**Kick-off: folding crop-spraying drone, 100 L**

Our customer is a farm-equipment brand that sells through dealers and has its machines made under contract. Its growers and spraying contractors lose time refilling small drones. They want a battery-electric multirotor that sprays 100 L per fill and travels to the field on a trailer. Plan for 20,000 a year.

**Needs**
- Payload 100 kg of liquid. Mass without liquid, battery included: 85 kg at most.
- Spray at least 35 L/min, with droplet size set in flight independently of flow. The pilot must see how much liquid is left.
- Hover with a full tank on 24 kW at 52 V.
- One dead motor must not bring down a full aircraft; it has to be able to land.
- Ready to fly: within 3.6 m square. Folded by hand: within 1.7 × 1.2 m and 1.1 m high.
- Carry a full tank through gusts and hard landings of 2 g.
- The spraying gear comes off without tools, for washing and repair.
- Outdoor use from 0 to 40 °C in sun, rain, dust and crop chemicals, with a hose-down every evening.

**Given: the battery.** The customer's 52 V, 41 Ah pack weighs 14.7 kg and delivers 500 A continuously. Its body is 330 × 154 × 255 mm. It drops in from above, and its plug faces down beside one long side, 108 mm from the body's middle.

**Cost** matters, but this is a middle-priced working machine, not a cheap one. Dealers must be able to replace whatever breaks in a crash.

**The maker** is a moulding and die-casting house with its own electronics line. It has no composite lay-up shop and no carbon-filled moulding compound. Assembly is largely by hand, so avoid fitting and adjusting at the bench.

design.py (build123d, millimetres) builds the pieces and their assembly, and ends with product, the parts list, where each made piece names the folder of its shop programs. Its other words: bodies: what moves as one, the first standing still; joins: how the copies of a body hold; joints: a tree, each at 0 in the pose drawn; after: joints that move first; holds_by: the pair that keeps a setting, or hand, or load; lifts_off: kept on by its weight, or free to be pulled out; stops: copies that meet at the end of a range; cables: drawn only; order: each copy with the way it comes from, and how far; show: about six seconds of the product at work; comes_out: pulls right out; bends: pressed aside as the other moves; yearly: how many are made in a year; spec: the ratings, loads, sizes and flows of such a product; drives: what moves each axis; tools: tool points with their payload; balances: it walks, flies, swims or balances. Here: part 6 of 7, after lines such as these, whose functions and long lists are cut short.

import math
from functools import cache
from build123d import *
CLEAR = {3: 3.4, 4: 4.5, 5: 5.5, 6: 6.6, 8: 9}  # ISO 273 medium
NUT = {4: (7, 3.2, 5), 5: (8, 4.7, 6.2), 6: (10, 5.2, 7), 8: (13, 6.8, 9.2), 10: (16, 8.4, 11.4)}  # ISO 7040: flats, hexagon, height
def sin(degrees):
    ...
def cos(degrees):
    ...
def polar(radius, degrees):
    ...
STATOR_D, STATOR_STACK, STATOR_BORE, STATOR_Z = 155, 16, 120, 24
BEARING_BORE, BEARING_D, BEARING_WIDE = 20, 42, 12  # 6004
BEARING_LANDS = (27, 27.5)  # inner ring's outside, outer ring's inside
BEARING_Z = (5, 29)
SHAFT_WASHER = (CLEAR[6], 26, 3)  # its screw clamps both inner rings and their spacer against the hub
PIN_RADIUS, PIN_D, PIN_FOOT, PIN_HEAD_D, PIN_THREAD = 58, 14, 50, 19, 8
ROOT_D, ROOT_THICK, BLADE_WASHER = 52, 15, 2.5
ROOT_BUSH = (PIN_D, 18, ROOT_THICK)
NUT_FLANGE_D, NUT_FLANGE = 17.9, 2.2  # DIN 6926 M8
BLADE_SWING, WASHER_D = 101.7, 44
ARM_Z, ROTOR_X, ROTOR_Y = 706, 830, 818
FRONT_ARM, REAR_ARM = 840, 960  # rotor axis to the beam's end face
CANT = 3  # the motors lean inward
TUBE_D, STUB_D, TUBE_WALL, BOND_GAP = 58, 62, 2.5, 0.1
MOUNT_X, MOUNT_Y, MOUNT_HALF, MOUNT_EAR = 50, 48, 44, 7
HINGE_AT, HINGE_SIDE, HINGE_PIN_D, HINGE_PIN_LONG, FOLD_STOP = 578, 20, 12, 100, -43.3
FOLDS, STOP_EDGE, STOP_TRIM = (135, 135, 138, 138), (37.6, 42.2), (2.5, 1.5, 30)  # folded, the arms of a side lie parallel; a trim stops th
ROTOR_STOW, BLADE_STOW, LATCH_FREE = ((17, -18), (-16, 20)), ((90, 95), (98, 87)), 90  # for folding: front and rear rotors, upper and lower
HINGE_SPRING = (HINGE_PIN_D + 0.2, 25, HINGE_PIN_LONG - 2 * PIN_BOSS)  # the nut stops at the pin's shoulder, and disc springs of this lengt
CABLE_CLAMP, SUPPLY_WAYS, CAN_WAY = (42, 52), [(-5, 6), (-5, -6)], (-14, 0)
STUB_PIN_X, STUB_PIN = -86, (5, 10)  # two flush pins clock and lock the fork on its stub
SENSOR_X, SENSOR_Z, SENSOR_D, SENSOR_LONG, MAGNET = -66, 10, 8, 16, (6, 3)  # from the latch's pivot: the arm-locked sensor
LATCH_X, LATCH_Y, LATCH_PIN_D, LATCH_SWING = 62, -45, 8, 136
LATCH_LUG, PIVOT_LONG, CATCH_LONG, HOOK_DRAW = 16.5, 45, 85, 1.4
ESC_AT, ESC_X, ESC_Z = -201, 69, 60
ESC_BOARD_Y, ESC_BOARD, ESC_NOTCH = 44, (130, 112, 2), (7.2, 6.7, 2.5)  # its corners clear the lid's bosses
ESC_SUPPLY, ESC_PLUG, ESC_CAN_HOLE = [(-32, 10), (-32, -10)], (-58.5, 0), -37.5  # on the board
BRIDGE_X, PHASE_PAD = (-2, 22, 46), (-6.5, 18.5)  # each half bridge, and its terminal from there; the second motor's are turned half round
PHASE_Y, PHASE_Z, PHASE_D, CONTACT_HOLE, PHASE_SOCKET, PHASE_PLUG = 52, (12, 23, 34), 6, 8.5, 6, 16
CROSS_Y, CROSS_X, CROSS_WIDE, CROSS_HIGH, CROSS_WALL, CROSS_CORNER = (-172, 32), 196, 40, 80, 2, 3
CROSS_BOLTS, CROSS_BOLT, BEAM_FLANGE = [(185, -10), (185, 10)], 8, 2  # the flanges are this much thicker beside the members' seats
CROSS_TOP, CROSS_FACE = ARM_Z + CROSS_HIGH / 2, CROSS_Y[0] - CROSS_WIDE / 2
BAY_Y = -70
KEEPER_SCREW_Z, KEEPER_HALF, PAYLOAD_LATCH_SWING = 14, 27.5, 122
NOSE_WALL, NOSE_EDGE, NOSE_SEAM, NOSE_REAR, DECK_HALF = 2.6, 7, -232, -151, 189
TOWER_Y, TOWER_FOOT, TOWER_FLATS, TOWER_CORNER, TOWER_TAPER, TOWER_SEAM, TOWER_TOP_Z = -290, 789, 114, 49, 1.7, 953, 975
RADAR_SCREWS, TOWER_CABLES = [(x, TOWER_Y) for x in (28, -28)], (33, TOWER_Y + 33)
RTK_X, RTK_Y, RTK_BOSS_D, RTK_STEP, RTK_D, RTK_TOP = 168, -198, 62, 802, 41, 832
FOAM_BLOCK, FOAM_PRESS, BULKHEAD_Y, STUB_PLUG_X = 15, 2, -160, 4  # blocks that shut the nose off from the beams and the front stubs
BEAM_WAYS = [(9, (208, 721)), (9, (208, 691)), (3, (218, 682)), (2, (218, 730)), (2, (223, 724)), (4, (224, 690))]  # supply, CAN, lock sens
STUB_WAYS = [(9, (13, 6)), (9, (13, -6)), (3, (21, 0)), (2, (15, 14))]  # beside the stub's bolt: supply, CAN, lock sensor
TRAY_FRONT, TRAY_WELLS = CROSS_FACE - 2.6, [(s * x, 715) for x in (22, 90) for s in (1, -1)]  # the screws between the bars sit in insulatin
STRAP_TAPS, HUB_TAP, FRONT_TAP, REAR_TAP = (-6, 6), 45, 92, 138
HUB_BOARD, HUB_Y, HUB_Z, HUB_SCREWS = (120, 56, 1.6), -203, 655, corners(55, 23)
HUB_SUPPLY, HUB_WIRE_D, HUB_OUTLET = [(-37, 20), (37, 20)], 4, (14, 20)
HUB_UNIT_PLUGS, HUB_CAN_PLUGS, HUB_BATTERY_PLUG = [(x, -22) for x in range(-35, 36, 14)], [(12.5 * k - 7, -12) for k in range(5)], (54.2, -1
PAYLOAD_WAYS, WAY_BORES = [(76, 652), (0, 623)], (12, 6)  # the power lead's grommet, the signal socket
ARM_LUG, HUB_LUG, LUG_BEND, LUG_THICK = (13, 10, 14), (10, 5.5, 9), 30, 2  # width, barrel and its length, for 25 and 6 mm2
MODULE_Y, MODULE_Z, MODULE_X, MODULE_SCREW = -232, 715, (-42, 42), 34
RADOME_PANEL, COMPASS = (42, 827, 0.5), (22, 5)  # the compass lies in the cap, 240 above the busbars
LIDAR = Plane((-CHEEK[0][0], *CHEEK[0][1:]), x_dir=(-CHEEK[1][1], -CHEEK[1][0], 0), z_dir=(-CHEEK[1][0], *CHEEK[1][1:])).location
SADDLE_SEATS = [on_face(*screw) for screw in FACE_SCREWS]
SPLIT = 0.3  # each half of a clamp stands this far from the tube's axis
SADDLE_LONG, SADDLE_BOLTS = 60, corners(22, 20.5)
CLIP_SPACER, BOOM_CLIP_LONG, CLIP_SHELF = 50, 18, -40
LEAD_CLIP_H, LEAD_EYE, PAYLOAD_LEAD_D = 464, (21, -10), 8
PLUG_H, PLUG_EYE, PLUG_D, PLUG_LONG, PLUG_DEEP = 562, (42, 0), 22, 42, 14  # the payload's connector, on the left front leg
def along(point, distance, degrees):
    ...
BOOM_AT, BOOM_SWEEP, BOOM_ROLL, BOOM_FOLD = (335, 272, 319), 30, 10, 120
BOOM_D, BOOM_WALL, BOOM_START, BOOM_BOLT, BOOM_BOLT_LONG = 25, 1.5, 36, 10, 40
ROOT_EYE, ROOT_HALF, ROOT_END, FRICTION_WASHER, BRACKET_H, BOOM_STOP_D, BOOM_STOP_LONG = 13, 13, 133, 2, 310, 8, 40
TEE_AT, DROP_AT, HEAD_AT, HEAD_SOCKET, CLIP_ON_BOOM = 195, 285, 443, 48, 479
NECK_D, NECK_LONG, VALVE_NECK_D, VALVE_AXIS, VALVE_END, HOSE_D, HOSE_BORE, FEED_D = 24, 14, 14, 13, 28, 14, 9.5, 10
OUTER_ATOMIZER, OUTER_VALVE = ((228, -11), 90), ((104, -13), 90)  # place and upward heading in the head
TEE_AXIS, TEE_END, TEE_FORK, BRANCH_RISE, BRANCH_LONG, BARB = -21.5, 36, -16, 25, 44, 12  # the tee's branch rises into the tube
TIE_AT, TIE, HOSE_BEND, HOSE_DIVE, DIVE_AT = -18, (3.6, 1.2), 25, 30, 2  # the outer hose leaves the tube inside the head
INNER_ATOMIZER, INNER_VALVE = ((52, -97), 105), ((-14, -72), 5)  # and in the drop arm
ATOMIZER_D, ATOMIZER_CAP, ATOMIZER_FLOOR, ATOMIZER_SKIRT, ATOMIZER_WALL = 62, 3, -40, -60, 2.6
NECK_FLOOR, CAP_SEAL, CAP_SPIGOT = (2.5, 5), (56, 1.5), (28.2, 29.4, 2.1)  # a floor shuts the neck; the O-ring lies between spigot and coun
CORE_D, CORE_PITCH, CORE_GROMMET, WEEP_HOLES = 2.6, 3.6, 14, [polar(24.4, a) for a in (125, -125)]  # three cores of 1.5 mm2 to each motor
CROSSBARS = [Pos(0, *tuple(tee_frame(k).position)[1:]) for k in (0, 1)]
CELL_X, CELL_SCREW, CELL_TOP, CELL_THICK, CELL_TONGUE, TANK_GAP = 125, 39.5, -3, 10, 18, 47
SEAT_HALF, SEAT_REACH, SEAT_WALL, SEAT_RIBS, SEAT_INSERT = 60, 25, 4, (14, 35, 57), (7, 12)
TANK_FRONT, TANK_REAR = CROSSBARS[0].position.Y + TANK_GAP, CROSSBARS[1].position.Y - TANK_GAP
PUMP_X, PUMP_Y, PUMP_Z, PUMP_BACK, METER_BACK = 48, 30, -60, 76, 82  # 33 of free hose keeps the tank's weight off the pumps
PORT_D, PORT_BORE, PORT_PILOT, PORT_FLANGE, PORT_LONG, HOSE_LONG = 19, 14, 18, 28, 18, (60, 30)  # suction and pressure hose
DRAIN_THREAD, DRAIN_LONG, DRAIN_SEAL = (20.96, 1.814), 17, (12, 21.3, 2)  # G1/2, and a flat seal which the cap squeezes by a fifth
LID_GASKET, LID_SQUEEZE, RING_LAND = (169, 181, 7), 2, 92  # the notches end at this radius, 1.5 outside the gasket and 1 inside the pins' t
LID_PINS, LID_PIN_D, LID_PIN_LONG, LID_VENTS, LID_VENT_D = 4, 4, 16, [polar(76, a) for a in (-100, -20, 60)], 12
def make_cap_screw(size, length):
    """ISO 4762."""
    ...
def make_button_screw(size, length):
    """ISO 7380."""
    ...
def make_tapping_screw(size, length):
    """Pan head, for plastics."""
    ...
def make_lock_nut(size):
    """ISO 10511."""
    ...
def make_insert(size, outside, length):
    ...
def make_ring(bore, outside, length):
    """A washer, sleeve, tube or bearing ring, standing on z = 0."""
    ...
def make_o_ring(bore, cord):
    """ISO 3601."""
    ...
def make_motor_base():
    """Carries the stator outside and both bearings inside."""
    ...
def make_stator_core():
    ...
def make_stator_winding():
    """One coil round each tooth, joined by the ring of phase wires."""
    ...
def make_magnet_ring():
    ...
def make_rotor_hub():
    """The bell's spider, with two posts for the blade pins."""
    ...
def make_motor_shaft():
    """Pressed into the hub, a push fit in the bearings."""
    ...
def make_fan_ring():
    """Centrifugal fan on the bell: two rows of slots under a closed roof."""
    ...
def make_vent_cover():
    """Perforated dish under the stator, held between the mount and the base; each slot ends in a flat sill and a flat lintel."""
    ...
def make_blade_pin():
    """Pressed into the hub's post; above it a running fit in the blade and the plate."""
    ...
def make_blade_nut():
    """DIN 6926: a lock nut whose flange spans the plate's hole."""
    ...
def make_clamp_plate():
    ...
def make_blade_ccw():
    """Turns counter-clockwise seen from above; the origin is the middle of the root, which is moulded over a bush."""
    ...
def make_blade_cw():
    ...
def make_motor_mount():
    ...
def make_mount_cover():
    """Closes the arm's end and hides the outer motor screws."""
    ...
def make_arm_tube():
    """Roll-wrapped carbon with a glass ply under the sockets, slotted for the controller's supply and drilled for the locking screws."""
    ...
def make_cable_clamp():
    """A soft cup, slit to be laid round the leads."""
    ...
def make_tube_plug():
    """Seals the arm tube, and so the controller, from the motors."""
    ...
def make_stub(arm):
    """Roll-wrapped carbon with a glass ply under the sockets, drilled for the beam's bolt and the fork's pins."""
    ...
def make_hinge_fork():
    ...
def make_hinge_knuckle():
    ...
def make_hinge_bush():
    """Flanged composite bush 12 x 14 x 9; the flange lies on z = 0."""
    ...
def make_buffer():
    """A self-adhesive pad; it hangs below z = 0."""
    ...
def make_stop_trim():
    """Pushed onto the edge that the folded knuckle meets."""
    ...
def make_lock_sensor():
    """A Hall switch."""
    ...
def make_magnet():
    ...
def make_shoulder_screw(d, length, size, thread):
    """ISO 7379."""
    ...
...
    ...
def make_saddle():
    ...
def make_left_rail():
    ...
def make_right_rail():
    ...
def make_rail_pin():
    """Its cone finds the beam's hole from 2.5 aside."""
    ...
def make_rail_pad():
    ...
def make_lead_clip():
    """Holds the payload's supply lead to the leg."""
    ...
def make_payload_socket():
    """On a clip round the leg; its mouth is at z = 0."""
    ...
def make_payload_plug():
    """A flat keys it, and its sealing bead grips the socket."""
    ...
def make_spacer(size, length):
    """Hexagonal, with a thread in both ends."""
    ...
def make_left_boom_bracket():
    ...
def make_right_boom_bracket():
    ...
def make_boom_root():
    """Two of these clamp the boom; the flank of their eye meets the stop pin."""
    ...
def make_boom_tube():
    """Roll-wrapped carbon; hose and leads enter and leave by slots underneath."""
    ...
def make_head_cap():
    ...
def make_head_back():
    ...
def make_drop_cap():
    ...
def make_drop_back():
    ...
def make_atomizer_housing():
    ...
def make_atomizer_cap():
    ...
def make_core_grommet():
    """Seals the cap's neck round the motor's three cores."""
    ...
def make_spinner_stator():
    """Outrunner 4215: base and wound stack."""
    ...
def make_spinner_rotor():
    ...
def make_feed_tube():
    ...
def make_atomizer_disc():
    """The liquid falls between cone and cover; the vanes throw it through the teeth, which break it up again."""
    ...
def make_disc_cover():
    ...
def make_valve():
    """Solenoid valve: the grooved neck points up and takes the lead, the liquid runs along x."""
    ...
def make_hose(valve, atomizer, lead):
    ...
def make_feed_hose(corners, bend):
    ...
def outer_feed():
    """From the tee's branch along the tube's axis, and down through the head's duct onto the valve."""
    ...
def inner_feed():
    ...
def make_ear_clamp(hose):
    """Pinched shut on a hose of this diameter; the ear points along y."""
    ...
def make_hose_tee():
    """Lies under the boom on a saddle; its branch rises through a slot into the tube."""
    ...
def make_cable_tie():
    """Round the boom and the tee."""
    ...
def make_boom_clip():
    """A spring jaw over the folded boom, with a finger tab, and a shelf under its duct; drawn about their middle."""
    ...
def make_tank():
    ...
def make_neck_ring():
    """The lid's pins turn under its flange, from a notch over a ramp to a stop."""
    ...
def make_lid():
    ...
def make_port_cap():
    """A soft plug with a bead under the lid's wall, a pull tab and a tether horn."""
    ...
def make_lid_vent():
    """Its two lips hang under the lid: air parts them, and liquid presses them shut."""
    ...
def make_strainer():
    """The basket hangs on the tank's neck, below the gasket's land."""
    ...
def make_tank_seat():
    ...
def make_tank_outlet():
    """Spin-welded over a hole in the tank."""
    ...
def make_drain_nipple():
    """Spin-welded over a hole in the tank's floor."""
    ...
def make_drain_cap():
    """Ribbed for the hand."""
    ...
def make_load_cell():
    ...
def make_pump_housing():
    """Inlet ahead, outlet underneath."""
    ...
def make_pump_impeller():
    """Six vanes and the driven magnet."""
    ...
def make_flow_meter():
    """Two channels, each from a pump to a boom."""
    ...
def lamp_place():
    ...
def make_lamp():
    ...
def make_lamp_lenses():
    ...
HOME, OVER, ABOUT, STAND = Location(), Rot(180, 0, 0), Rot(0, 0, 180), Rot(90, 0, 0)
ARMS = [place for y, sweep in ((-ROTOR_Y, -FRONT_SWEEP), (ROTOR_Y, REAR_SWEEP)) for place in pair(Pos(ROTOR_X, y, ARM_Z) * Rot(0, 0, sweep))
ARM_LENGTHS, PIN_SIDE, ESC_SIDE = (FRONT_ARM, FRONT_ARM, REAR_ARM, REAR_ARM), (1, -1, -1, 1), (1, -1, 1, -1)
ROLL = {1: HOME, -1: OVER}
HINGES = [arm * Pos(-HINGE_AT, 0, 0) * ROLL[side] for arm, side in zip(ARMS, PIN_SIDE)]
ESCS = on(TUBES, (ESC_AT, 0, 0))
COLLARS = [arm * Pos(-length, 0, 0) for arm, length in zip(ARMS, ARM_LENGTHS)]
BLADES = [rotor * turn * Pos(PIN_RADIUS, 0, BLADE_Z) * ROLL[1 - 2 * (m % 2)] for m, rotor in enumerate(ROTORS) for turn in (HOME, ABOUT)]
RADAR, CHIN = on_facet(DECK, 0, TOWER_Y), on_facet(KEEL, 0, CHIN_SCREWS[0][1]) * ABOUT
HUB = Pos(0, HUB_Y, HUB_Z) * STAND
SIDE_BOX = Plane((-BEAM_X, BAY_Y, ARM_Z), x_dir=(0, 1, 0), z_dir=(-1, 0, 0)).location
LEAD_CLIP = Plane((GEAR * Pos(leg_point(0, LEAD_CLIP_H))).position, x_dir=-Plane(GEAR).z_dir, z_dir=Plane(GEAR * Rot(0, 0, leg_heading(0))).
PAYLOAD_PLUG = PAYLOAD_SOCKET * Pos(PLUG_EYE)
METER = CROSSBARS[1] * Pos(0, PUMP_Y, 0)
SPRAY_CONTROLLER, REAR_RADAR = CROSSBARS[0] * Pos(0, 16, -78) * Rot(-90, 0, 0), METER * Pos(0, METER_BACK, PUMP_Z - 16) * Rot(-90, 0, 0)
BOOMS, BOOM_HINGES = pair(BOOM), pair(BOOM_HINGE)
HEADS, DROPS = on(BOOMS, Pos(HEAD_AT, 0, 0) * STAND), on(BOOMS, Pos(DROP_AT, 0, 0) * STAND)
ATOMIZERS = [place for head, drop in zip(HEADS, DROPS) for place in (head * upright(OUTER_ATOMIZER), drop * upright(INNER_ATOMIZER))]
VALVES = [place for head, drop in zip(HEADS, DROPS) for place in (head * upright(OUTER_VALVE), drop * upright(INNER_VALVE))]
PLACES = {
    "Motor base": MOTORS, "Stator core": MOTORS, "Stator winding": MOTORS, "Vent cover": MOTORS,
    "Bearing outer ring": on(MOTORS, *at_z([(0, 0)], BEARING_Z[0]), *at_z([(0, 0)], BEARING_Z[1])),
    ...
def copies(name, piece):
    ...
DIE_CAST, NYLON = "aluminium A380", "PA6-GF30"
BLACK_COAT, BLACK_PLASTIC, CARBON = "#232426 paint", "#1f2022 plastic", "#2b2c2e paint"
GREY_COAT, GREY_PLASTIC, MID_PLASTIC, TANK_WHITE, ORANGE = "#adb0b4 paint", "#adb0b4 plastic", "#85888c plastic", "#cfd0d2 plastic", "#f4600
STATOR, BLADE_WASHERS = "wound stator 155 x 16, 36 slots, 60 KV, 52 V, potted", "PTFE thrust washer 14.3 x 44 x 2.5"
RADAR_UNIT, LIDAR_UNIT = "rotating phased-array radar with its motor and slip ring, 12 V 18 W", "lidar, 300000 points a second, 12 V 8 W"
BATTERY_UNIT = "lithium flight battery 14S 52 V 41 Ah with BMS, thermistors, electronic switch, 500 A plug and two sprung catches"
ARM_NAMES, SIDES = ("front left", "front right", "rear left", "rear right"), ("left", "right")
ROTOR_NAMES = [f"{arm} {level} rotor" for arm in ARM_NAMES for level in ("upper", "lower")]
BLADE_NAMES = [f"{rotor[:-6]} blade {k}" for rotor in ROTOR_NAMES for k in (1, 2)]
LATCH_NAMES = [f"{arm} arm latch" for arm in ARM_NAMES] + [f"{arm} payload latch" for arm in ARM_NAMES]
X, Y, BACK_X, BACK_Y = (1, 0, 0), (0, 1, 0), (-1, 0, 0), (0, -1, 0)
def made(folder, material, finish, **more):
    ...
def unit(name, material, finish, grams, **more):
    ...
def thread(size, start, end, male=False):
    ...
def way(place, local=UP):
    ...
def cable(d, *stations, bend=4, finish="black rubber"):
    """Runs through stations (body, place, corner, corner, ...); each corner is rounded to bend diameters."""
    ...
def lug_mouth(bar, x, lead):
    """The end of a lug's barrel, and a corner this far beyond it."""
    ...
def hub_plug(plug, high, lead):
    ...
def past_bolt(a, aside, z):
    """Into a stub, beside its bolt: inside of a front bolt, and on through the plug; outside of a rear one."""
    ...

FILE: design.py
def through_bulkhead(s, k):
    d, (x, z) = BEAM_WAYS[k]
    return "airframe", HOME, (s * x, BULKHEAD_Y - 34, z), (s * x, BULKHEAD_Y + 30, z)


def arm_cables(a):
    arm, s, rear = f"{ARM_NAMES[a]} arm", 1 - 2 * (a % 2), a > 1
    level = lambda z: z * PIN_SIDE[a]
    coil = lambda y, z: [(x, *polar(25, math.degrees(math.atan2(level(z), 0 if z else y)) + 45 + 90 * k)) for k, x in enumerate(range(-198, -100, 32))]  # slack for the fold
    across = lambda y, z: [("airframe", COLLARS[a], *[(ARM_LENGTHS[a] - FRONT_ARM + 30, (y + 2) * PIN_SIDE[a], z)] * rear),
                           ("airframe", HINGES[a], *coil(y, z), (-62, y + 2, level(z)), (-8, y - 8, level(z))),
                           (arm, HINGES[a], (CABLE_CLAMP[0] - 4, y, level(z)), (CABLE_CLAMP[1] + 8, y, level(z)))]
    lines = []
    for bar, (side, z) in enumerate(SUPPLY_WAYS):
        x, y = ESC_SUPPLY[bar]
        start = [lug_mouth(bar, s * REAR_TAP, 24), through_bulkhead(s, bar)] if rear else [lug_mouth(bar, s * FRONT_TAP, 14)]
        lines.append(cable(9, *start, past_bolt(a, *STUB_WAYS[bar][1]), *across(side, z),
                           (arm, ESCS[a], (-200, -8 + level(z) * (ESC_SIDE[a] > 0) * 1.5, -y * (ESC_SIDE[a] < 0)), (x, -12, -y), (x, ESC_BOARD_Y, -y)), bend=3.2,
                           finish=("#b3261e plastic", "black rubber")[bar]))
    start = [hub_plug(HUB_CAN_PLUGS[(3, 0, 2, 1)[a]], 7, 20 + 5 * rear), ("airframe", HOME, (s * 120, -236 + 12 * rear, 668))]
    start += [("airframe", HOME, (s * 175, -218, 678)), through_bulkhead(s, 2)] if rear else []
    (x, y), top = ESC_PLUG, ESC_BOARD_Y + 20.5
    lines.append(cable(3, *start, past_bolt(a, *STUB_WAYS[2][1]), *across(*CAN_WAY),
                       (arm, ESCS[a], (-200, -19, 0), (-70, -19, 0), (ESC_CAN_HOLE, 12, 0), (ESC_CAN_HOLE, top, 0), (x, top, 0), (x, ESC_BOARD_Y + 8.5, 0)), bend=3))
    x = MODULE_X[0] - 22 + 3 * a
    start = [(x, MODULE_Y - 10, MODULE_Z + 30), (x, MODULE_Y - 10, 753), (s * 120, -242, 748), *[(s * 180, -214, 740)] * rear]
    lines.append(cable(2, ("airframe", HOME, *start), *[through_bulkhead(s, 3)] * rear, past_bolt(a, *STUB_WAYS[3][1]),
                       ("airframe", HINGES[a], (-210, 0, 0), (-100, 0, 0), (-62, -13, 13)),
                       ("airframe", PLACES["Lock sensor"][a], (0, 0, -15), (0, 0, 10 - SENSOR_LONG))))
    motors = ARMS[a] * Rot(0, -CANT, 0) * ROLL[ESC_SIDE[a]]
    for row, x, bridge in zip(PHASE_Z, (16, 0, -16), (BRIDGE_X[1], BRIDGE_X[2], BRIDGE_X[0])):
        for up in (1, -1):
            start, mouth = (bridge - up * PHASE_PAD[0], PHASE_Y - 1.5, up * PHASE_PAD[1]), ESC_X + PHASE_SOCKET + PHASE_PLUG
            aside = [(start[0] + 14, PHASE_Y, up * row)] if bridge < BRIDGE_X[2] else []
            lines += [cable(PHASE_D, (arm, ESCS[a], start, *aside, (ESC_X - 3.2, PHASE_Y, up * row))),
                      cable(PHASE_D, (arm, ESCS[a], (mouth, PHASE_Y, up * row), (mouth + 12, PHASE_Y, up * row)),
                            (arm, motors, (-62, 66.5, up * row * 0.8), (x, 66.5, up * row * 0.8), (x, 66.5, up * (MOUNT_HALF + STATOR_Z - 8.5))))]
    return lines

def nose_cables():
    body, plugs = lambda *corners: ("airframe", HOME, *corners), [hub_plug(plug, 9, 14) for plug in HUB_UNIT_PLUGS]
    (data, radio, lidar, radar, chin, flight), (front, under, over) = [plug[:3] for plug in plugs], (MODULE_Y - 12, MODULE_Z - 30, MODULE_Z + 30)
    row, side = HUB_Z + HUB_UNIT_PLUGS[0][1], MODULE_SCREW - 6
    saddle = lambda k: ("airframe", SADDLE_SEATS[k], (0, 18, -NOSE_WALL - 10.2), (0, -18, -NOSE_WALL - 10.2))
    lines = [cable(5, lug_mouth(bar, s * HUB_TAP, 12), body(*[(-65, -226, 684)] * (s < 0), (s * 58, -243, HUB_Z + HUB_SUPPLY[0][1])),
                   ("airframe", HUB, (*HUB_SUPPLY[bar], 33), (*HUB_SUPPLY[bar], HUB_BOARD[2])), bend=3) for bar, s in ((0, -1), (1, 1))]
    lines += [cable(4, flight, body((HUB_UNIT_PLUGS[5][0], -262, row), (-30, -262, 664), (-30, front - 6, 668), (-30, front - 6, under)), bend=3),
              cable(4, radio, body((HUB_UNIT_PLUGS[1][0], -236, row), (22, front, 660), (22, front, under)), bend=3),
              cable(3, hub_plug(HUB_CAN_PLUGS[4], 7, 44), body((-22, front - 8, 668), (-22, front - 8, under)), bend=3)]
    lines += [cable(4, radar, body((HUB_UNIT_PLUGS[3][0], TOWER_Y, row), (0, TOWER_Y, 740)), ("airframe", RADAR, (0, 0, 0))),
              cable(4, chin, body((HUB_UNIT_PLUGS[4][0], -270, row), (52, -335, 700)), saddle(0), ("airframe", CHIN, (-2.3, 0, -24), (-2.3, 0, 0))),
              cable(4, lidar, body((HUB_UNIT_PLUGS[2][0], -275, row)), ("airframe", LIDAR, (0, -2.3, -35), (0, -2.3, 0))),
              cable(4, data, body((HUB_UNIT_PLUGS[0][0], -238, row), (-125, -240, 672), (-172, -226, 674), (-198, -204, 674)),
                    through_bulkhead(-1, 5), body((-222, BAY_Y, ARM_Z)), ("airframe", SIDE_BOX, (0, 0, 0))),
              cable(3, hub_plug(HUB_BATTERY_PLUG, 7, 14), body((0, -222, 688), (0, -220, 730), (0, -220, CROSS_TOP)))]
    lines += [cable(4, body((MODULE_X[0] - side, front, 733), (-100, front, 733)), ("airframe", LIDAR, (0, 2.3, -35), (0, 2.3, 0))),  # Ethernet
              cable(4, body((-52, front, under), (-52, front, 662), (-52, -290, 662), (-52, -335, 700)), saddle(1), ("airframe", CHIN, (2.3, 0, -24), (2.3, 0, 0))),
              cable(4, body((MODULE_X[0] + side, front, 733), (MODULE_X[1] - side, front, 733)))]
    for k, place in enumerate(PLACES["Vision camera"]):
        x, y = along(TOWER_CABLES, 1.5, 72 * k)
        lines.append(cable(1.2, body((-22 - 3 * k, front, over), (-22 - 3 * k, front, 762), (x, y, 772), (x, y, 946)),
                           ("airframe", place, (0, 0, -32), (0, 0, -18)), bend=6))
    x, y = along(TOWER_CABLES, 1.5, -72)
    lines.append(cable(1.2, body((-34, front, over), (-34, front, 762), (x, y, 772), (x, y, 952)),
                       ("airframe", PLACES["Compass"][0], (0, 0, -20), (0, 0, -COMPASS[1])), bend=6))
    for k, s in enumerate((1, -1)):
        x = MODULE_X[1] + 12 * s
        lines += [cable(2, body((x, front, over), (x, front, 758), (s * 110, -240, 760), (s * RTK_X, RTK_Y, 764), (s * RTK_X, RTK_Y, RTK_STEP - 8))),
                  cable(2, body((x + 7, front, under), (x + 7, front, 668), (s * 60, -295, 675), (s * 125, -275, 712)), *[saddle(2)] * (s > 0),
                        ("airframe", PLACES["Rod antenna"][k], (0, 0, -22), (0, 0, -6))),
                  cable(2, body((x - 4, front - 3, over), (x - 4, front - 3, 753), (s * 120, -246, 750), (s * 180, -217, 741)), through_bulkhead(s, 4),
                        past_bolt(2 + k, 10, 16), ("airframe", PLACES["Stub antenna"][k], (-20, 14 * PIN_SIDE[2 + k], 4), (0, 0, -14), (0, 0, -STUB_D / 2)))]
    return lines


def payload_cables():
    (x, z), (u, w), bar = PAYLOAD_WAYS[0], PAYLOAD_WAYS[1], CROSSBARS[0].position
    return [cable(PAYLOAD_LEAD_D, ("airframe", HUB, (*HUB_OUTLET, 18), (*HUB_OUTLET, 50)),
                  ("airframe", HOME, (x, HUB_Y - 50, z), (x, CROSS_FACE + 30, z), (130, CROSS_FACE + 30, z - 4)),
                  ("airframe", PAYLOAD_PLUG, (0, 0, PLUG_LONG + 30), (0, 0, PLUG_LONG)), bend=3.2),
            cable(3.5, ("airframe", HOME, (-38, MODULE_Y - 6, MODULE_Z - 30), (-38, MODULE_Y - 6, 655), (u, HUB_Y - 40, w), (u, TRAY_FRONT - 10, w)), bend=3),
            cable(PAYLOAD_LEAD_D, ("sprayer", PAYLOAD_PLUG, (0, 0, -34), (0, 0, -46)), ("sprayer", LEAD_CLIP, (*LEAD_EYE, 16), (*LEAD_EYE, -17)),
                  ("sprayer", HOME, (221, -236, 416), (192, -242, 378), (186, -268, 344), (76, -266, 346)),
                  ("sprayer", SPRAY_CONTROLLER, (62, -14, 14), (28, -14, 14)), bend=3.2),
            cable(4, ("sprayer", HOME, (u, CROSS_FACE + 8, w), (u, CROSS_FACE + 24, w - 8), (0, -185, 575), (0, -284, 525), (0, -280, 450),
                      (0, bar.Y + 28, bar.Z + 12)), ("sprayer", SPRAY_CONTROLLER, (0, -45, 14), (0, -24, 14)), bend=16),
            cable(4, ("sprayer", SPRAY_CONTROLLER, (-28, -14, 14), (-68, -14, 14)), ("sprayer", CROSSBARS[0] * lamp_place(), (-68, 0, 0), (-50, 0, 0)))]


def side_cables(k):
    """Leads and the supply hose of the left (0) or the right (1) half of the sprayer."""
    s, boom, rear = 1 - 2 * k, f"{SIDES[k]} boom", CROSSBARS[1]
    under = lambda x, row=0: [("sprayer", SPRAY_CONTROLLER, (s * x, 24, 20 - 5 * row), (s * x, 38 + 2 * row, 20 - 5 * row)),
                              ("sprayer", HOME, (s * x, -52 - row, 195 - 3 * row), (s * x, TANK_REAR + 8, 158 - 3 * row))]
    under_hinge = lambda x, y, z: ("sprayer", BOOM_HINGES[k], (x, s * y, z))  # from here the way is as long with the boom folded as spread
    lines = [cable(6, *under(3.5), ("sprayer", METER, (s * 8, 10, PUMP_Z - 12), (s * 4, 52, PUMP_Z + 10), (s * (PUMP_X - 24), 62, PUMP_Z + 10)), bend=3),
             cable(3, ("sprayer", SPRAY_CONTROLLER, (s * 20, -24, 22), (s * 20, -46, 22)),
                   ("sprayer", CROSSBARS[0], (s * 50, 22, -14), (s * (CELL_X - SADDLE_LONG / 2), 20, -10))),
             cable(3, *under(8.5), ("sprayer", rear, (s * 92, -28, -86), (s * CELL_X, -10, -50), (s * CELL_X, -10, -18))),
             cable(3, *under(11.5), ("sprayer", METER, (s * 10, 20, PUMP_Z - 46),
                                     *(((10, 40, PUMP_Z - 44), (10, 54, PUMP_Z - 44)),
                                       ((-10, 50, PUMP_Z - 62), (-10, 94, PUMP_Z - 62), (-10, 94, PUMP_Z - 48)))[k]))]
    for inner in (0, 1):  # to each nozzle, on its own side of the hose: the motor's three cores and the valve's lead
        side, atomizer, valve = 1 - 2 * inner, ATOMIZERS[2 * k + inner], VALVES[2 * k + inner]
        beside = lambda x, rise: (x, side * 9.1 * cos(rise), 9.1 * sin(rise))  # between the hose and the tube's wall
        for j in range(4):
            lane, rise, y = j + 4 * inner - 3.5, 82 - 18 * j - 40 * inner, (j - 1) * CORE_PITCH
            slot = lambda x, z: (x + 7 * (j // 2), side * (1.6 + 2.8 * (j % 2)), z)
            feed = [*under(14.6 + 3 * j, inner), ("sprayer", rear, (s * 100, 2.8 * lane - 20, -98)), under_hinge(14, 2.8 * lane - 22, -50),
                    (boom, BOOMS[k], (85, side * (10 + 2.8 * (j % 2)), -26 - 2.8 * (j // 2)), slot(TEE_AT - 64, -19), slot(TEE_AT - 47, -4), beside(TEE_AT - 15, rise))]
            way_in = [(boom, BOOMS[k], beside(DROP_AT - 50 - 6 * j, rise), beside(DROP_AT - 22 - 5 * j, -15), beside(DROP_AT - 4 - 4 * j, -55),
                       (DROP_AT + 8 - 4 * j, -4, -15)), (boom, DROPS[k], *([(16, -36, -y), (36, -60, -y)] if j < 3 else [(13, -42, 0)]))] if inner else [
                (boom, BOOMS[k], beside(HEAD_AT + HEAD_SOCKET, rise)), (boom, HEADS[k], (90, 20, -y - 2), *[(140, 12, -y), (195, 6, -y)] * (j < 3))]
            end = (boom, atomizer, (0, y, 16), (0, y, -6.8), (26, y, -6.8), (25.8, y, ATOMIZER_FLOOR + 3), (math.sqrt(17 ** 2 - y ** 2), y, ATOMIZER_FLOOR + 3))
            lines.append(cable(CORE_D, *feed, *way_in, end, bend=3) if j < 3 else cable(2.5, *feed, *way_in, (boom, valve, (0, 0, 32), (0, 0, 12)), bend=3))
    return lines + [cable(HOSE_D, ("sprayer", METER, (s * 82, 68, PUMP_Z - 40), (s * 150, 68, PUMP_Z - 40)), under_hinge(24, -28, -72),
                          (boom, BOOMS[k], (TEE_AT - 66, 0, TEE_AXIS - 6), (TEE_AT - TEE_END, 0, TEE_AXIS)))]


BED_THREADS = [thread(4, (x, y, -SPLIT), (x, y, -13)) for x, y in SADDLE_BOLTS]
ARM_PIECES = ["Motor base", "Stator core", "Stator winding", "Vent cover", "Bearing outer ring", "Motor screw", "Motor mount", "Mount cover", "Cover screw",
              "Arm tube", "Cable clamp", "Hinge knuckle", "Tube screw", "Mount screw", "Tube plug", "Hinge bush", "Phase socket", "Phase plug",
              "Controller case", "Controller lid", "Controller clamp", "Holder trim", "Thermal pad", "Controller gasket", "Duct gasket", "Controller board",
              "Board screw", "Lid screw", "Controller screw"]
ROTOR_PIECES = ["Rotor hub", "Magnet ring", "Motor shaft", "Bearing inner ring", "Bearing spacer", "Shaft washer", "Shaft screw", "Fan ring", "Blade pin", "Lower blade washer",
                "Upper blade washer", "Clamp plate", "Blade nut"]
AIRFRAME_PIECES = ["Side beam", "Front cross member", "Rear cross member", "Frame bolt", "Frame nut", "Frame sleeve", "Latch keeper", "Keeper pin",
                   "Keeper screw", "Battery guide", "Guide screw", "Battery strike", "Strike screw", "Strike nut", "Battery socket", "Socket screw",
                   "Socket gasket", "Roof gasket", "Left bulkhead", "Right bulkhead", "Stub plug", "Cheek seal", "Compass", "Lead saddle", "Face screw",
                   "Nose shell", "Nose deck", "Deck screw", "Nose screw", "Radome", "Tower cap", "Tower screw", "Avionics tray", "Tray screw", "Radar base",
                   "Lidar", "Lidar dome", "Chin sensor", "Sensor screw", "Vision camera",
                   "RTK antenna", "Rod antenna", "Busbar", "Busbar screw", "Cable lug", "Angled lug", "Hub lug", "Payload grommet", "Payload signal socket",
                   "Lug screw", "Strap screw", "Hub board", "Hub screw", "Flight controller", "Radio module", "Module screw", "Data module",
                   "Data module screw", "Stub collar", "Collar screw", "Front stub", "Rear stub", "Stub antenna", "Hinge fork", "Hinge pin", "Hinge spring", "Hinge nut",
                   "Hinge buffer", "Stop trim", "Arm catch pin", "Fork pin", "Lock sensor", "Stub bolt", "Stub nut"]
BOOM_PIECES = ["Boom root", "Root screw", "Root nut", "Boom tube", "Hose tee", "Head cap", "Head back", "Head screw", "Drop arm cap", "Drop arm back",
               "Drop arm screw", "Tee tie", "Outer feed hose", "Inner feed hose", "Feed hose clamp", "Valve", "Outer hose", "Inner hose", "Nozzle hose clamp",
               "Atomizer housing", "Atomizer cap", "Atomizer seal", "Atomizer grommet", "Feed tube", "Atomizer stator", "Atomizer screw", "Stator screw"]
NOZZLE_HOSES = ["Outer hose-1", "Inner hose-1", "Outer hose-2", "Inner hose-2"]
FEED_HOSES = ["Outer feed hose-1", "Inner feed hose-1", "Outer feed hose-2", "Inner feed hose-2"]
LATCH_OPEN = [LATCH_SWING] * 4 + [PAYLOAD_LATCH_SWING] * 4


def stowed(a):
    """Arm a's latch let go, its blades laid toward the hinge, and its rotors turned so that the blades pass beside the other folded arm's motors."""
    angles = {LATCH_NAMES[a]: LATCH_FREE}
    for level in (0, 1):
        m = 2 * a + level
        angles[ROTOR_NAMES[m]] = ROTOR_STOW[a // 2][level]
        for j in (2 * m, 2 * m + 1):
            sense = 1 if Vector(way(BLADES[j], Y)).dot(Vector(way(ARMS[a], X))) < 0 else -1
            angles[BLADE_NAMES[j]] = sense * BLADE_STOW[level][(sense > 0) == (a % 2 > 0)]
    return angles


def before_folding(a):
    """A rear arm folds last, onto the front one."""
    return stowed(a) | (stowed(a - 2) | {f"{ARM_NAMES[a - 2]} arm": FOLDS[a - 2]} if a > 1 else {})


STOWED = {name: angle for a in range(4) for name, angle in stowed(a).items()} | {f"{side} boom": BOOM_FOLD for side in SIDES}

if __name__ == "__main__":
    assembly = Compound(children=[
        *copies("Motor base", make_motor_base()),  # Motor base
        *copies("Stator core", make_stator_core()),  # Stator core
        *copies("Stator winding", make_stator_winding()),  # Stator winding
        *copies("Vent cover", make_vent_cover()),  # Vent cover
        *copies("Bearing outer ring", make_ring(BEARING_LANDS[1], BEARING_D, BEARING_WIDE)),  # Bearing outer ring
        *copies("Bearing inner ring", make_ring(BEARING_BORE, BEARING_LANDS[0], BEARING_WIDE)),  # Bearing inner ring
        *copies("Bearing spacer", make_ring(BEARING_BORE + 0.2, BEARING_LANDS[0] - 2, BEARING_Z[1] - BEARING_Z[0] - BEARING_WIDE)),  # Bearing spacer
        *copies("Rotor hub", make_rotor_hub()),  # Rotor hub
        *copies("Magnet ring", make_magnet_ring()),  # Magnet ring
        *copies("Motor shaft", make_motor_shaft()),  # Motor shaft
        *copies("Fan ring", make_fan_ring()),  # Fan ring
        *copies("Clamp plate", make_clamp_plate()),  # Clamp plate
        *copies("Shaft washer", make_ring(*SHAFT_WASHER)),  # Shaft washer
        *copies("Shaft screw", make_cap_screw(6, 16)),  # Shaft screw
        *copies("Blade pin", make_blade_pin()),  # Blade pin
        *copies("Lower blade washer", make_ring(PIN_D + 0.3, WASHER_D, BLADE_WASHER)),  # Lower blade washer
        *copies("Upper blade washer", make_ring(PIN_D + 0.3, WASHER_D, BLADE_WASHER)),  # Upper blade washer
        *copies("Blade nut", make_blade_nut()),  # Blade nut
        *copies("Counter-clockwise blade", make_blade_ccw()),  # Counter-clockwise blade
        *copies("Clockwise blade", make_blade_cw()),  # Clockwise blade
        *copies("Blade bush", make_ring(*ROOT_BUSH)),  # Blade bush
        *copies("Motor screw", make_cap_screw(6, 20)),  # Motor screw
        *copies("Motor mount", make_motor_mount()),  # Motor mount
        *copies("Mount cover", make_mount_cover()),  # Mount cover
        *copies("Arm tube", make_arm_tube()),  # Arm tube
        *copies("Hinge knuckle", make_hinge_knuckle()),  # Hinge knuckle
        *copies("Hinge fork", make_hinge_fork()),  # Hinge fork
        *copies("Cover screw", make_cap_screw(3, 8)),  # Cover screw
        *copies("Tube screw", make_cap_screw(5, 16)),  # Tube screw
        *copies("Mount screw", make_cap_screw(5, 16)),  # Mount screw
        *copies("Cable clamp", make_cable_clamp()),  # Cable clamp
        *copies("Tube plug", make_tube_plug()),  # Tube plug
        *copies("Hinge bush", make_hinge_bush()),  # Hinge bush
        *copies("Hinge pin", make_shoulder_screw(HINGE_PIN_D, HINGE_PIN_LONG, 10, 16)),  # Hinge pin
        *copies("Hinge spring", make_ring(*HINGE_SPRING)),  # Hinge spring
        *copies("Hinge nut", make_lock_nut(10)),  # Hinge nut
        *copies("Hinge buffer", make_buffer()),  # Hinge buffer
        *copies("Stop trim", make_stop_trim()),  # Stop trim
        *copies("Fork pin", make_dowel(*STUB_PIN)),  # Fork pin
        *copies("Lock sensor", make_lock_sensor()),  # Lock sensor
        *copies("Latch magnet", make_magnet()),  # Latch magnet
        *copies("Latch lever", make_latch_lever()),  # Latch lever
        *copies("Latch pivot", make_dowel(LATCH_PIN_D, PIVOT_LONG)),  # Latch pivot
        *copies("Safety clip", make_safety_clip()),  # Safety clip
        *copies("Clip screw", make_cap_screw(3, 5)),  # Clip screw
        *copies("Arm catch pin", make_dowel(LATCH_PIN_D, CATCH_LONG)),  # Arm catch pin
        *copies("Front stub", make_stub(FRONT_ARM)),  # Front stub
        *copies("Rear stub", make_stub(REAR_ARM)),  # Rear stub
        *copies("Stub collar", make_stub_collar()),  # Stub collar
        *copies("Collar screw", make_cap_screw(6, 16)),  # Collar screw
        *copies("Stub bolt", make_cap_screw(8, 100)),  # Stub bolt
        *copies("Stub nut", make_lock_nut(8)),  # Stub nut
        *copies("Stub antenna", make_stub_antenna()),  # Stub antenna
        *copies("Controller case", make_controller_case()),  # Controller case
        *copies("Controller lid", make_controller_lid()),  # Controller lid
        *copies("Controller clamp", make_controller_clamp()),  # Controller clamp
        *copies("Holder trim", make_holder_trim()),  # Holder trim
        *copies("Thermal pad", make_thermal_pad()),  # Thermal pad
        *copies("Controller gasket", make_controller_gasket()),  # Controller gasket
        *copies("Duct gasket", make_duct_gasket()),  # Duct gasket
        *copies("Controller board", make_controller_board()),  # Controller board
        *copies("Phase socket", make_phase_socket()),  # Phase socket
        *copies("Phase plug", make_phase_plug()),  # Phase plug
        *copies("Board screw", make_cap_screw(3, 6)),  # Board screw
        *copies("Lid screw", make_cap_screw(3, 8)),  # Lid screw
        *copies("Controller screw", make_cap_screw(4, 18)),  # Controller screw
        *copies("Side beam", make_side_beam()),  # Side beam
        *copies("Front cross member", make_front_cross_member()),  # Front cross member
        *copies("Rear cross member", make_rear_cross_member()),  # Rear cross member
        *copies("Frame bolt", make_cap_screw(CROSS_BOLT, 100)),  # Frame bolt
        *copies("Frame nut", make_lock_nut(8)),  # Frame nut
        *copies("Frame sleeve", make_ring(CLEAR[CROSS_BOLT], 15, CROSS_HIGH - 2 * CROSS_WALL)),  # Frame sleeve
        *copies("Latch keeper", make_latch_keeper()),  # Latch keeper
        *copies("Keeper pin", make_dowel(LATCH_PIN_D, 2 * KEEPER_HALF)),  # Keeper pin
        *copies("Keeper screw", make_cap_screw(5, 12)),  # Keeper screw
        *copies("Battery guide", make_battery_guide()),  # Battery guide
        *copies("Guide screw", make_tapping_screw(4.2, 13)),  # Guide screw
        *copies("Battery strike", make_battery_strike()),  # Battery strike
        *copies("Strike screw", make_button_screw(4, 12)),  # Strike screw
        *copies("Strike nut", make_lock_nut(4)),  # Strike nut
        *copies("Battery", make_battery()),  # Battery
        *copies("Battery catch", make_battery_catch()),  # Battery catch
        *copies("Battery socket", make_battery_socket()),  # Battery socket
        *copies("Socket gasket", make_socket_gasket()),  # Socket gasket
        *copies("Roof gasket", make_roof_gasket()),  # Roof gasket
        *copies("Left bulkhead", make_bulkhead(BEAM_WAYS[:-1])),  # Left bulkhead
        *copies("Right bulkhead", make_bulkhead(BEAM_WAYS)),  # Right bulkhead
        *copies("Stub plug", make_stub_plug()),  # Stub plug
        *copies("Cheek seal", make_cheek_seal()),  # Cheek seal
        *copies("Nose shell", make_nose_shell()),  # Nose shell
        *copies("Nose deck", make_nose_deck()),  # Nose deck
        *copies("Radome", make_radome()),  # Radome
        *copies("Tower cap", make_tower_cap()),  # Tower cap
        *copies("Avionics tray", make_avionics_tray()),  # Avionics tray
        *copies("Socket screw", make_tapping_screw(4.2, 9.5)),  # Socket screw
        *copies("Deck screw", make_tapping_screw(4.2, 9.5)),  # Deck screw
        *copies("Tray screw", make_tapping_screw(4.2, 9.5)),  # Tray screw
        *copies("Nose screw", make_tapping_screw(3.5, 9.5)),  # Nose screw
        *copies("Lead saddle", make_lead_saddle()),  # Lead saddle
        *copies("Face screw", make_button_screw(4, 8)),  # Face screw
        *copies("Tower screw", make_tapping_screw(2.9, 13)),  # Tower screw
        *copies("Radar base", make_radar_base()),  # Radar base
        *copies("Radar rotor", make_radar_rotor()),  # Radar rotor
        *copies("Lidar", make_lidar_body()),  # Lidar
        *copies("Lidar dome", make_lidar_dome()),  # Lidar dome
        *copies("Chin sensor", make_chin_sensor()),  # Chin sensor
        *copies("Sensor screw", make_cap_screw(3, 8)),  # Sensor screw
        *copies("Vision camera", make_vision_camera()),  # Vision camera
        *copies("Compass", make_compass()),  # Compass
        *copies("RTK antenna", make_rtk_antenna()),  # RTK antenna
        *copies("Rod antenna", make_rod_antenna()),  # Rod antenna
        *copies("Busbar", make_busbar()),  # Busbar
        *copies("Busbar screw", make_tapping_screw(3.5, 13)),  # Busbar screw
        *copies("Cable lug", make_cable_lug(ARM_LUG, 0)),  # Cable lug
        *copies("Angled lug", make_cable_lug(ARM_LUG, LUG_BEND)),  # Angled lug
        *copies("Hub lug", make_cable_lug(HUB_LUG, LUG_BEND)),  # Hub lug
        *copies("Payload grommet", make_grommet(WAY_BORES[0], PAYLOAD_LEAD_D, CROSS_FACE - TRAY_FRONT)),  # Payload grommet
        *copies("Payload power socket", make_payload_socket()),  # Payload power socket
        *copies("Payload plug", make_payload_plug()),  # Payload plug
        *copies("Payload signal socket", make_panel_socket(WAY_BORES[1])),  # Payload signal socket
        *copies("Lug screw", make_cap_screw(5, 8)),  # Lug screw
        *copies("Strap screw", make_cap_screw(5, 10)),  # Strap screw
        *copies("Hub board", make_hub_board()),  # Hub board
        *copies("Hub screw", make_tapping_screw(2.9, 9.5)),  # Hub screw
        *copies("Flight controller", make_flight_controller()),  # Flight controller
        *copies("Radio module", make_nose_module(22)),  # Radio module
        *copies("Module screw", make_tapping_screw(3.5, 13)),  # Module screw
        *copies("Data module", make_side_box()),  # Data module
        *copies("Data module screw", make_cap_screw(4, 10)),  # Data module screw
        *copies("Front leg", make_front_leg()),  # Front leg
        *copies("Rear leg", make_rear_leg()),  # Rear leg
        *copies("Skid", make_skid()),  # Skid
        *copies("Foot cap", make_foot_cap()),  # Foot cap
        *copies("Foot back", make_foot_back()),  # Foot back
        *copies("Foot screw", make_tapping_screw(3.5, 13)),  # Foot screw
        *copies("Left rail", make_left_rail()),  # Left rail
        *copies("Right rail", make_right_rail()),  # Right rail
        *copies("Rail pin", make_rail_pin()),  # Rail pin
        *copies("Rail pad", make_rail_pad()),  # Rail pad
        *copies("Lead clip", make_lead_clip()),  # Lead clip
        *copies("Leg cap", make_leg_cap()),  # Leg cap
        *copies("Leg cap screw", make_cap_screw(5, 16)),  # Leg cap screw
        *copies("Front crossbar", make_front_crossbar()),  # Front crossbar
        *copies("Rear crossbar", make_rear_crossbar()),  # Rear crossbar
        *copies("Front tee A", make_front_tee_a()),  # Front tee A
        *copies("Front tee B", make_front_tee_b()),  # Front tee B
        *copies("Rear tee A", make_rear_tee_a()),  # Rear tee A
        *copies("Rear tee B", make_rear_tee_b()),  # Rear tee B
        *copies("Tee screw", make_cap_screw(5, 20)),  # Tee screw
        *copies("Tee nut", make_lock_nut(5)),  # Tee nut
        *copies("Clip spacer", make_spacer(5, CLIP_SPACER)),  # Clip spacer
        *copies("Boom clip screw", make_cap_screw(5, 25)),  # Boom clip screw
        *copies("Boom clip", make_boom_clip()),  # Boom clip
        *copies("Saddle", make_saddle()),  # Saddle
        *copies("Saddle screw", make_cap_screw(4, 16)),  # Saddle screw
        *copies("Load cell", make_load_cell()),  # Load cell
        *copies("Tank seat", make_tank_seat()),  # Tank seat
        *copies("Seat insert", make_insert(6, *SEAT_INSERT)),  # Seat insert
        *copies("Load cell screw", make_cap_screw(6, 20)),  # Load cell screw
        *copies("Lamp", make_lamp()),  # Lamp
        *copies("Lamp lenses", make_lamp_lenses()),  # Lamp lenses
        *copies("Spray controller", make_module(MODULE_SCREW - 6, 24, 30, MODULE_SCREW, CLEAR[4])),  # Spray controller
        *copies("Rear radar", make_module(MODULE_SCREW - 6, 32, 20, MODULE_SCREW, CLEAR[4])),  # Rear radar
        *copies("Unit screw", make_cap_screw(4, 8)),  # Unit screw
        *copies("Pump housing", make_pump_housing()),  # Pump housing
        *copies("Pump impeller", make_pump_impeller()),  # Pump impeller
        *copies("Flow meter", make_flow_meter()),  # Flow meter
        *copies("Meter screw", make_cap_screw(4, 12)),  # Meter screw
        *copies("Tank outlet", make_tank_outlet()),  # Tank outlet
        *copies("Drain nipple", make_drain_nipple()),  # Drain nipple
        *copies("Drain seal", make_ring(*DRAIN_SEAL)),  # Drain seal
        *copies("Drain cap", make_drain_cap()),  # Drain cap
        *copies("Suction hose", make_ring(PORT_D - 1, PORT_D + 5, HOSE_LONG[0])),  # Suction hose
        *copies("Pressure hose", make_ring(PORT_D - 1, PORT_D + 5, HOSE_LONG[1])),  # Pressure hose
        *copies("Pump hose clamp", make_ear_clamp(PORT_D + 5)),  # Pump hose clamp
        *copies("Tank", make_tank()),  # Tank

        *copies("Neck ring", make_neck_ring()),  # Neck ring
        *copies("Strainer", make_strainer()),  # Strainer
        *copies("Lid", make_lid()),  # Lid
        *copies("Port cap", make_port_cap()),  # Port cap
        *copies("Lid gasket", make_ring(*LID_GASKET)),  # Lid gasket
        *copies("Lid vent", make_lid_vent()),  # Lid vent
        *copies("Bayonet pin", make_dowel(LID_PIN_D, LID_PIN_LONG)),  # Bayonet pin
        *copies("Left boom bracket", make_left_boom_bracket()),  # Left boom bracket
        *copies("Right boom bracket", make_right_boom_bracket()),  # Right boom bracket
        *copies("Boom stop pin", make_dowel(BOOM_STOP_D, BOOM_STOP_LONG)),  # Boom stop pin
        *copies("Boom bolt", make_shoulder_screw(BOOM_BOLT, BOOM_BOLT_LONG, 8, 13)),  # Boom bolt
        *copies("Boom nut", make_lock_nut(8)),  # Boom nut
        *copies("Friction washer", make_ring(BOOM_BOLT + 0.3, 2 * ROOT_EYE - 2, FRICTION_WASHER + 0.3)),  # Friction washer
        *copies("Boom root", make_boom_root()),  # Boom root
        *copies("Root screw", make_cap_screw(4, 20)),  # Root screw
        *copies("Root nut", make_lock_nut(4)),  # Root nut
        *copies("Boom tube", make_boom_tube()),  # Boom tube
        *copies("Hose tee", make_hose_tee()),  # Hose tee
        *copies("Tee tie", make_cable_tie()),  # Tee tie
        *copies("Outer feed hose", make_feed_hose(outer_feed(), HOSE_BEND)),  # Outer feed hose
        *copies("Inner feed hose", make_feed_hose(inner_feed(), HOSE_BEND - 3)),  # Inner feed hose
        *copies("Feed hose clamp", make_ear_clamp(HOSE_D)),  # Feed hose clamp
        *copies("Head cap", make_head_cap()),  # Head cap
        *copies("Head back", make_head_back()),  # Head back
        *copies("Head screw", make_tapping_screw(3.5, 13)),  # Head screw
        *copies("Drop arm cap", make_drop_cap()),  # Drop arm cap
        *copies("Drop arm back", make_drop_back()),  # Drop arm back
        *copies("Drop arm screw", make_tapping_screw(3.5, 13)),  # Drop arm screw
        *copies("Valve", make_valve()),  # Valve
        *copies("Outer hose", make_hose(OUTER_VALVE, OUTER_ATOMIZER, (9, 12))),  # Outer hose
        *copies("Inner hose", make_hose(INNER_VALVE, INNER_ATOMIZER, (10, 12))),  # Inner hose
        *copies("Nozzle hose clamp", make_ear_clamp(HOSE_D)),  # Nozzle hose clamp
        *copies("Atomizer housing", make_atomizer_housing()),  # Atomizer housing
        *copies("Atomizer cap", make_atomizer_cap()),  # Atomizer cap
        *copies("Atomizer seal", make_o_ring(*CAP_SEAL)),  # Atomizer seal
        *copies("Atomizer grommet", make_core_grommet()),  # Atomizer grommet
        *copies("Feed tube", make_feed_tube()),  # Feed tube
        *copies("Atomizer stator", make_spinner_stator()),  # Atomizer stator
        *copies("Atomizer rotor", make_spinner_rotor()),  # Atomizer rotor
        *copies("Atomizer disc", make_atomizer_disc()),  # Atomizer disc
        *copies("Disc cover", make_disc_cover()),  # Disc cover
        *copies("Atomizer screw", make_tapping_screw(2.9, 13)),  # Atomizer screw
        *copies("Stator screw", make_cap_screw(3, 6)),  # Stator screw
        *copies("Disc nut", make_lock_nut(5)),  # Disc nut
    ])

product = {
    "name": "Coaxial spraying drone, 100 L, four atomizers",
    "yearly": 20000,
    "pieces": {
        "Motor base": made("motor_base", DIE_CAST, "aluminium"),
        "Stator core": unit(STATOR, "electrical steel M270-35A", "blackened steel", 520),
        "Stator winding": unit(STATOR, "copper", "copper", 410),
        "Vent cover": made("vent_cover", NYLON, GREY_PLASTIC),
        "Bearing outer ring": {"bought": "BEARING 6004"},
        "Bearing inner ring": {"bought": "BEARING 6004"},
        "Bearing spacer": unit("spacer sleeve 20.2 x 25 x 12", "steel", "zinc steel", 16),
        "Rotor hub": made("rotor_hub", DIE_CAST, "aluminium"),
        "Magnet ring": unit("rotor ring 164 x 26 with 42 NdFeB magnets, for a 155 x 16 stator", "steel", GREY_COAT, 290),
        "Motor shaft": made("motor_shaft", "stainless steel 304", "stainless steel"),
        "Fan ring": made("fan_ring", NYLON, GREY_PLASTIC),
        "Clamp plate": made("clamp_plate", DIE_CAST, BLACK_COAT),
        "Shaft washer": unit("washer 6.6 x 26 x 3", "steel", "zinc steel", 11.7),
        "Shaft screw": {"bought": "ISO4762 M6x16", "finish": "stainless steel"},
        "Blade pin": made("blade_pin", "stainless steel 304", "stainless steel"),
        "Lower blade washer": unit(BLADE_WASHERS, "PTFE", BLACK_PLASTIC, 7),
        "Upper blade washer": unit(BLADE_WASHERS, "PTFE", BLACK_PLASTIC, 7),
        "Blade nut": unit("nylon-insert flange nut M8, DIN 6926", "stainless steel 304", "stainless steel", 8,
                          threads=[thread(PIN_THREAD, (0, 0, 0), (0, 0, NUT_FLANGE + NUT[PIN_THREAD][2]))]),
        "Counter-clockwise blade": made("blade_ccw", NYLON, BLACK_PLASTIC),
        "Clockwise blade": made("blade_cw", NYLON, BLACK_PLASTIC),
        "Blade bush": unit("knurled insert bush 14 x 18 x 15", "phosphor bronze", "brass", 13),
        "Motor screw": {"bought": "ISO4762 M6x20", "finish": "stainless steel"},
        "Motor mount": made("motor_mount", DIE_CAST, BLACK_COAT),
        "Mount cover": made("mount_cover", NYLON, BLACK_PLASTIC),
        "Arm tube": unit("carbon fibre tube 58 x 53 x 500 with an insulating glass ply, cut and drilled", "carbon fibre", CARBON, 335),
        "Hinge knuckle": made("hinge_knuckle", DIE_CAST, BLACK_COAT),
        "Hinge fork": made("hinge_fork", DIE_CAST, BLACK_COAT),
        "Cover screw": {"bought": "ISO4762 M3x8", "finish": "stainless steel"},
        "Tube screw": {"bought": "ISO4762 M5x16", "finish": "stainless steel"},
        "Mount screw": {"bought": "ISO4762 M5x16", "finish": "stainless steel"},
        "Cable clamp": made("cable_clamp", "TPE", "black rubber"),
        "Tube plug": unit("sealing plug for a bore of 53", "rubber EPDM", "black rubber", 8),
        "Hinge bush": unit("flanged composite bush 12 x 14 x 9, flange 20", "steel", "zinc steel", 4),
        "Hinge pin": unit("shoulder screw 12 x 100, M10, ISO 7379, 12.9", "steel", "zinc steel", 112,
                          threads=[thread(10, (0, 0, -HINGE_PIN_LONG), (0, 0, -HINGE_PIN_LONG - 16), male=True)]),
        "Hinge spring": unit("four disc springs DIN 2093 25 x 12.2 x 1.5, stacked alternately between two support washers 12 x 18 x 1.2, 9 long under load",
                             "spring steel", "zinc steel", 20),
        "Hinge nut": {"bought": "ISO7040 M10"},
        "Hinge buffer": unit("self-adhesive pad 14 x 16 x 2.5, 90 Shore A", "TPU", "black rubber", 0.7),
        "Stop trim": unit("rubber edge trim for a panel of 4.5, 7.5 x 10.5 x 30, 70 Shore A", "rubber EPDM", "black rubber", 2),
        "Fork pin": {"bought": "ISO2338 5x10", "finish": "stainless steel"},
        "Lock sensor": unit("potted Hall switch 8 x 16 with flange, 5 V 5 mA", "PBT-GF30", BLACK_PLASTIC, 2),
        "Latch magnet": {"bought": "MAGNET 6x3"},
        "Latch lever": made("latch_lever", DIE_CAST, BLACK_COAT),
        "Latch pivot": {"bought": "ISO2338 8x45"},
        "Safety clip": made("safety_clip", "acetal (POM)", ORANGE, flexible=True),
        "Clip screw": {"bought": "ISO4762 M3x5", "finish": "stainless steel"},
        "Arm catch pin": unit("hardened dowel pin 8 m6 x 85, stainless, ISO 8734", "stainless steel 420", "stainless steel", 33),
        "Front stub": unit("carbon fibre tube 62 x 56 x 226 with an insulating glass ply, cut and drilled", "carbon fibre", CARBON, 195),
        "Rear stub": unit("carbon fibre tube 62 x 56 x 346 with an insulating glass ply, cut and drilled", "carbon fibre", CARBON, 298),
        "Stub collar": made("stub_collar", DIE_CAST, BLACK_COAT),
        "Collar screw": {"bought": "ISO4762 M6x16", "finish": "stainless steel"},
        "Stub bolt": {"bought": "ISO4762 M8x100", "finish": "zinc steel"},
        "Stub nut": {"bought": "ISO7040 M8"},
        "Stub antenna": unit("rod antenna 2.4 and 5.8 GHz on a 62 tube clamp", "ABS", BLACK_PLASTIC, 35),
        "Controller case": made("controller_case", DIE_CAST, BLACK_COAT),
        "Controller lid": made("controller_lid", NYLON, BLACK_PLASTIC),
        "Controller clamp": made("controller_clamp", NYLON, BLACK_PLASTIC),
        "Holder trim": unit("rubber edge trim for a panel of 5, 7 x 6.5 x 150, 70 Shore A", "rubber EPDM", "black rubber", 5),
        "Thermal pad": unit("thermal gap pad 70 x 100 x 2.5, 5 W/mK", "silicone", "#7fa0c8 plastic", 42),
        "Controller gasket": unit("die-cut closed-cell EPDM foam gasket 138 x 120 x 1.5", "foam", "black rubber", 0.5),
        "Duct gasket": unit("self-adhesive closed-cell EPDM foam gasket 39 x 57 x 1.5", "foam", "black rubber", 0.2),
        "Controller board": made("controller_board", "FR4", "green"),
        "Phase socket": unit("sealed panel socket, 3 poles of 6, 80 V 125 A", NYLON, BLACK_PLASTIC, 12),
        "Phase plug": unit("sealed latching plug, 3 poles of 6, 80 V 125 A", NYLON, GREY_PLASTIC, 18),
        "Board screw": {"bought": "ISO4762 M3x6", "finish": "stainless steel"},
        "Lid screw": {"bought": "ISO4762 M3x8", "finish": "stainless steel"},
        "Controller screw": {"bought": "ISO4762 M4x18", "finish": "stainless steel"},
        "Side beam": made("side_beam", DIE_CAST, GREY_COAT),
        "Front cross member": made("front_cross_member", "aluminium 6061-T6", GREY_COAT),
        "Rear cross member": made("rear_cross_member", "aluminium 6061-T6", GREY_COAT),
        "Frame bolt": {"bought": "ISO4762 M8x100", "finish": "zinc steel"},
        "Frame nut": {"bought": "ISO7040 M8"},
        "Frame sleeve": unit("spacer sleeve 9 x 15 x 76", "aluminium 6061-T6", "aluminium", 23),
        "Latch keeper": made("latch_keeper", DIE_CAST, BLACK_COAT),
        "Keeper pin": {"bought": "ISO2338 8x55"},
        "Keeper screw": {"bought": "ISO4762 M5x12", "finish": "stainless steel"},
        "Battery guide": made("battery_guide", NYLON, GREY_PLASTIC),
        "Guide screw": {"bought": "TAPPING 4.2x13", "finish": "stainless steel"},
        "Battery strike": made("battery_strike", "stainless steel 304", "stainless steel"),
        "Strike screw": {"bought": "ISO7380 M4x12", "finish": "stainless steel"},
        "Strike nut": {"bought": "ISO10511 M4"},
        "Battery": unit(BATTERY_UNIT, "PC-ABS", MID_PLASTIC, 14670),
        "Battery catch": unit(BATTERY_UNIT, NYLON, MID_PLASTIC, 15),
        "Battery socket": unit("sealed battery socket, 500 A lasting, with anti-spark pin and two sleeved straps of 120 mm2", "copper", "brass", 390),
        "Socket gasket": unit("die-cut closed-cell EPDM foam gasket 73 x 48 x 3", "foam", "black rubber", 0.5),
        "Roof gasket": unit("self-adhesive closed-cell EPDM foam tape 5.4 x 2 x 377", "foam", "black rubber", 0.5),
        "Left bulkhead": unit("die-cut closed-cell EPDM foam block 47 x 80 x 15, five ways", "foam", "black rubber", 7),
        "Right bulkhead": unit("die-cut closed-cell EPDM foam block 47 x 80 x 15, six ways", "foam", "black rubber", 7),
        "Stub plug": unit("die-cut closed-cell EPDM foam disc 60 x 15, four ways", "foam", "black rubber", 5),
        "Cheek seal": unit("self-adhesive closed-cell EPDM foam strip 15 x 7.5 x 77", "foam", "black rubber", 1),
        "Nose shell": made("nose_shell", "ASA", GREY_PLASTIC),
        "Nose deck": made("nose_deck", "ASA", GREY_PLASTIC),
        "Radome": made("radome", "ASA", MID_PLASTIC),
        "Tower cap": made("tower_cap", "ASA", MID_PLASTIC),
        "Avionics tray": made("avionics_tray", "PA6-GF30 V0", BLACK_PLASTIC),
        "Socket screw": {"bought": "TAPPING 4.2x9.5", "finish": "stainless steel"},
        "Deck screw": {"bought": "TAPPING 4.2x9.5", "finish": "stainless steel"},
        "Tray screw": {"bought": "TAPPING 4.2x9.5", "finish": "stainless steel"},
        "Nose screw": {"bought": "TAPPING 3.5x9.5", "finish": "stainless steel"},
        "Lead saddle": unit("cable saddle with an M4 thread, for leads to 4.5", "PA6", BLACK_PLASTIC, 1, threads=[thread(4, (0, 0, 0), (0, 0, 6.5))]),
        "Face screw": {"bought": "ISO7380 M4x8", "finish": "stainless steel"},
        "Tower screw": {"bought": "TAPPING 2.9x13", "finish": "stainless steel"},
        "Radar base": unit(RADAR_UNIT, "aluminium", "aluminium", 290, threads=[thread(3, (x, 0, 0), (x, 0, 8)) for x, y in RADAR_SCREWS]),
        "Radar rotor": unit(RADAR_UNIT, "aluminium", BLACK_PLASTIC, 210),
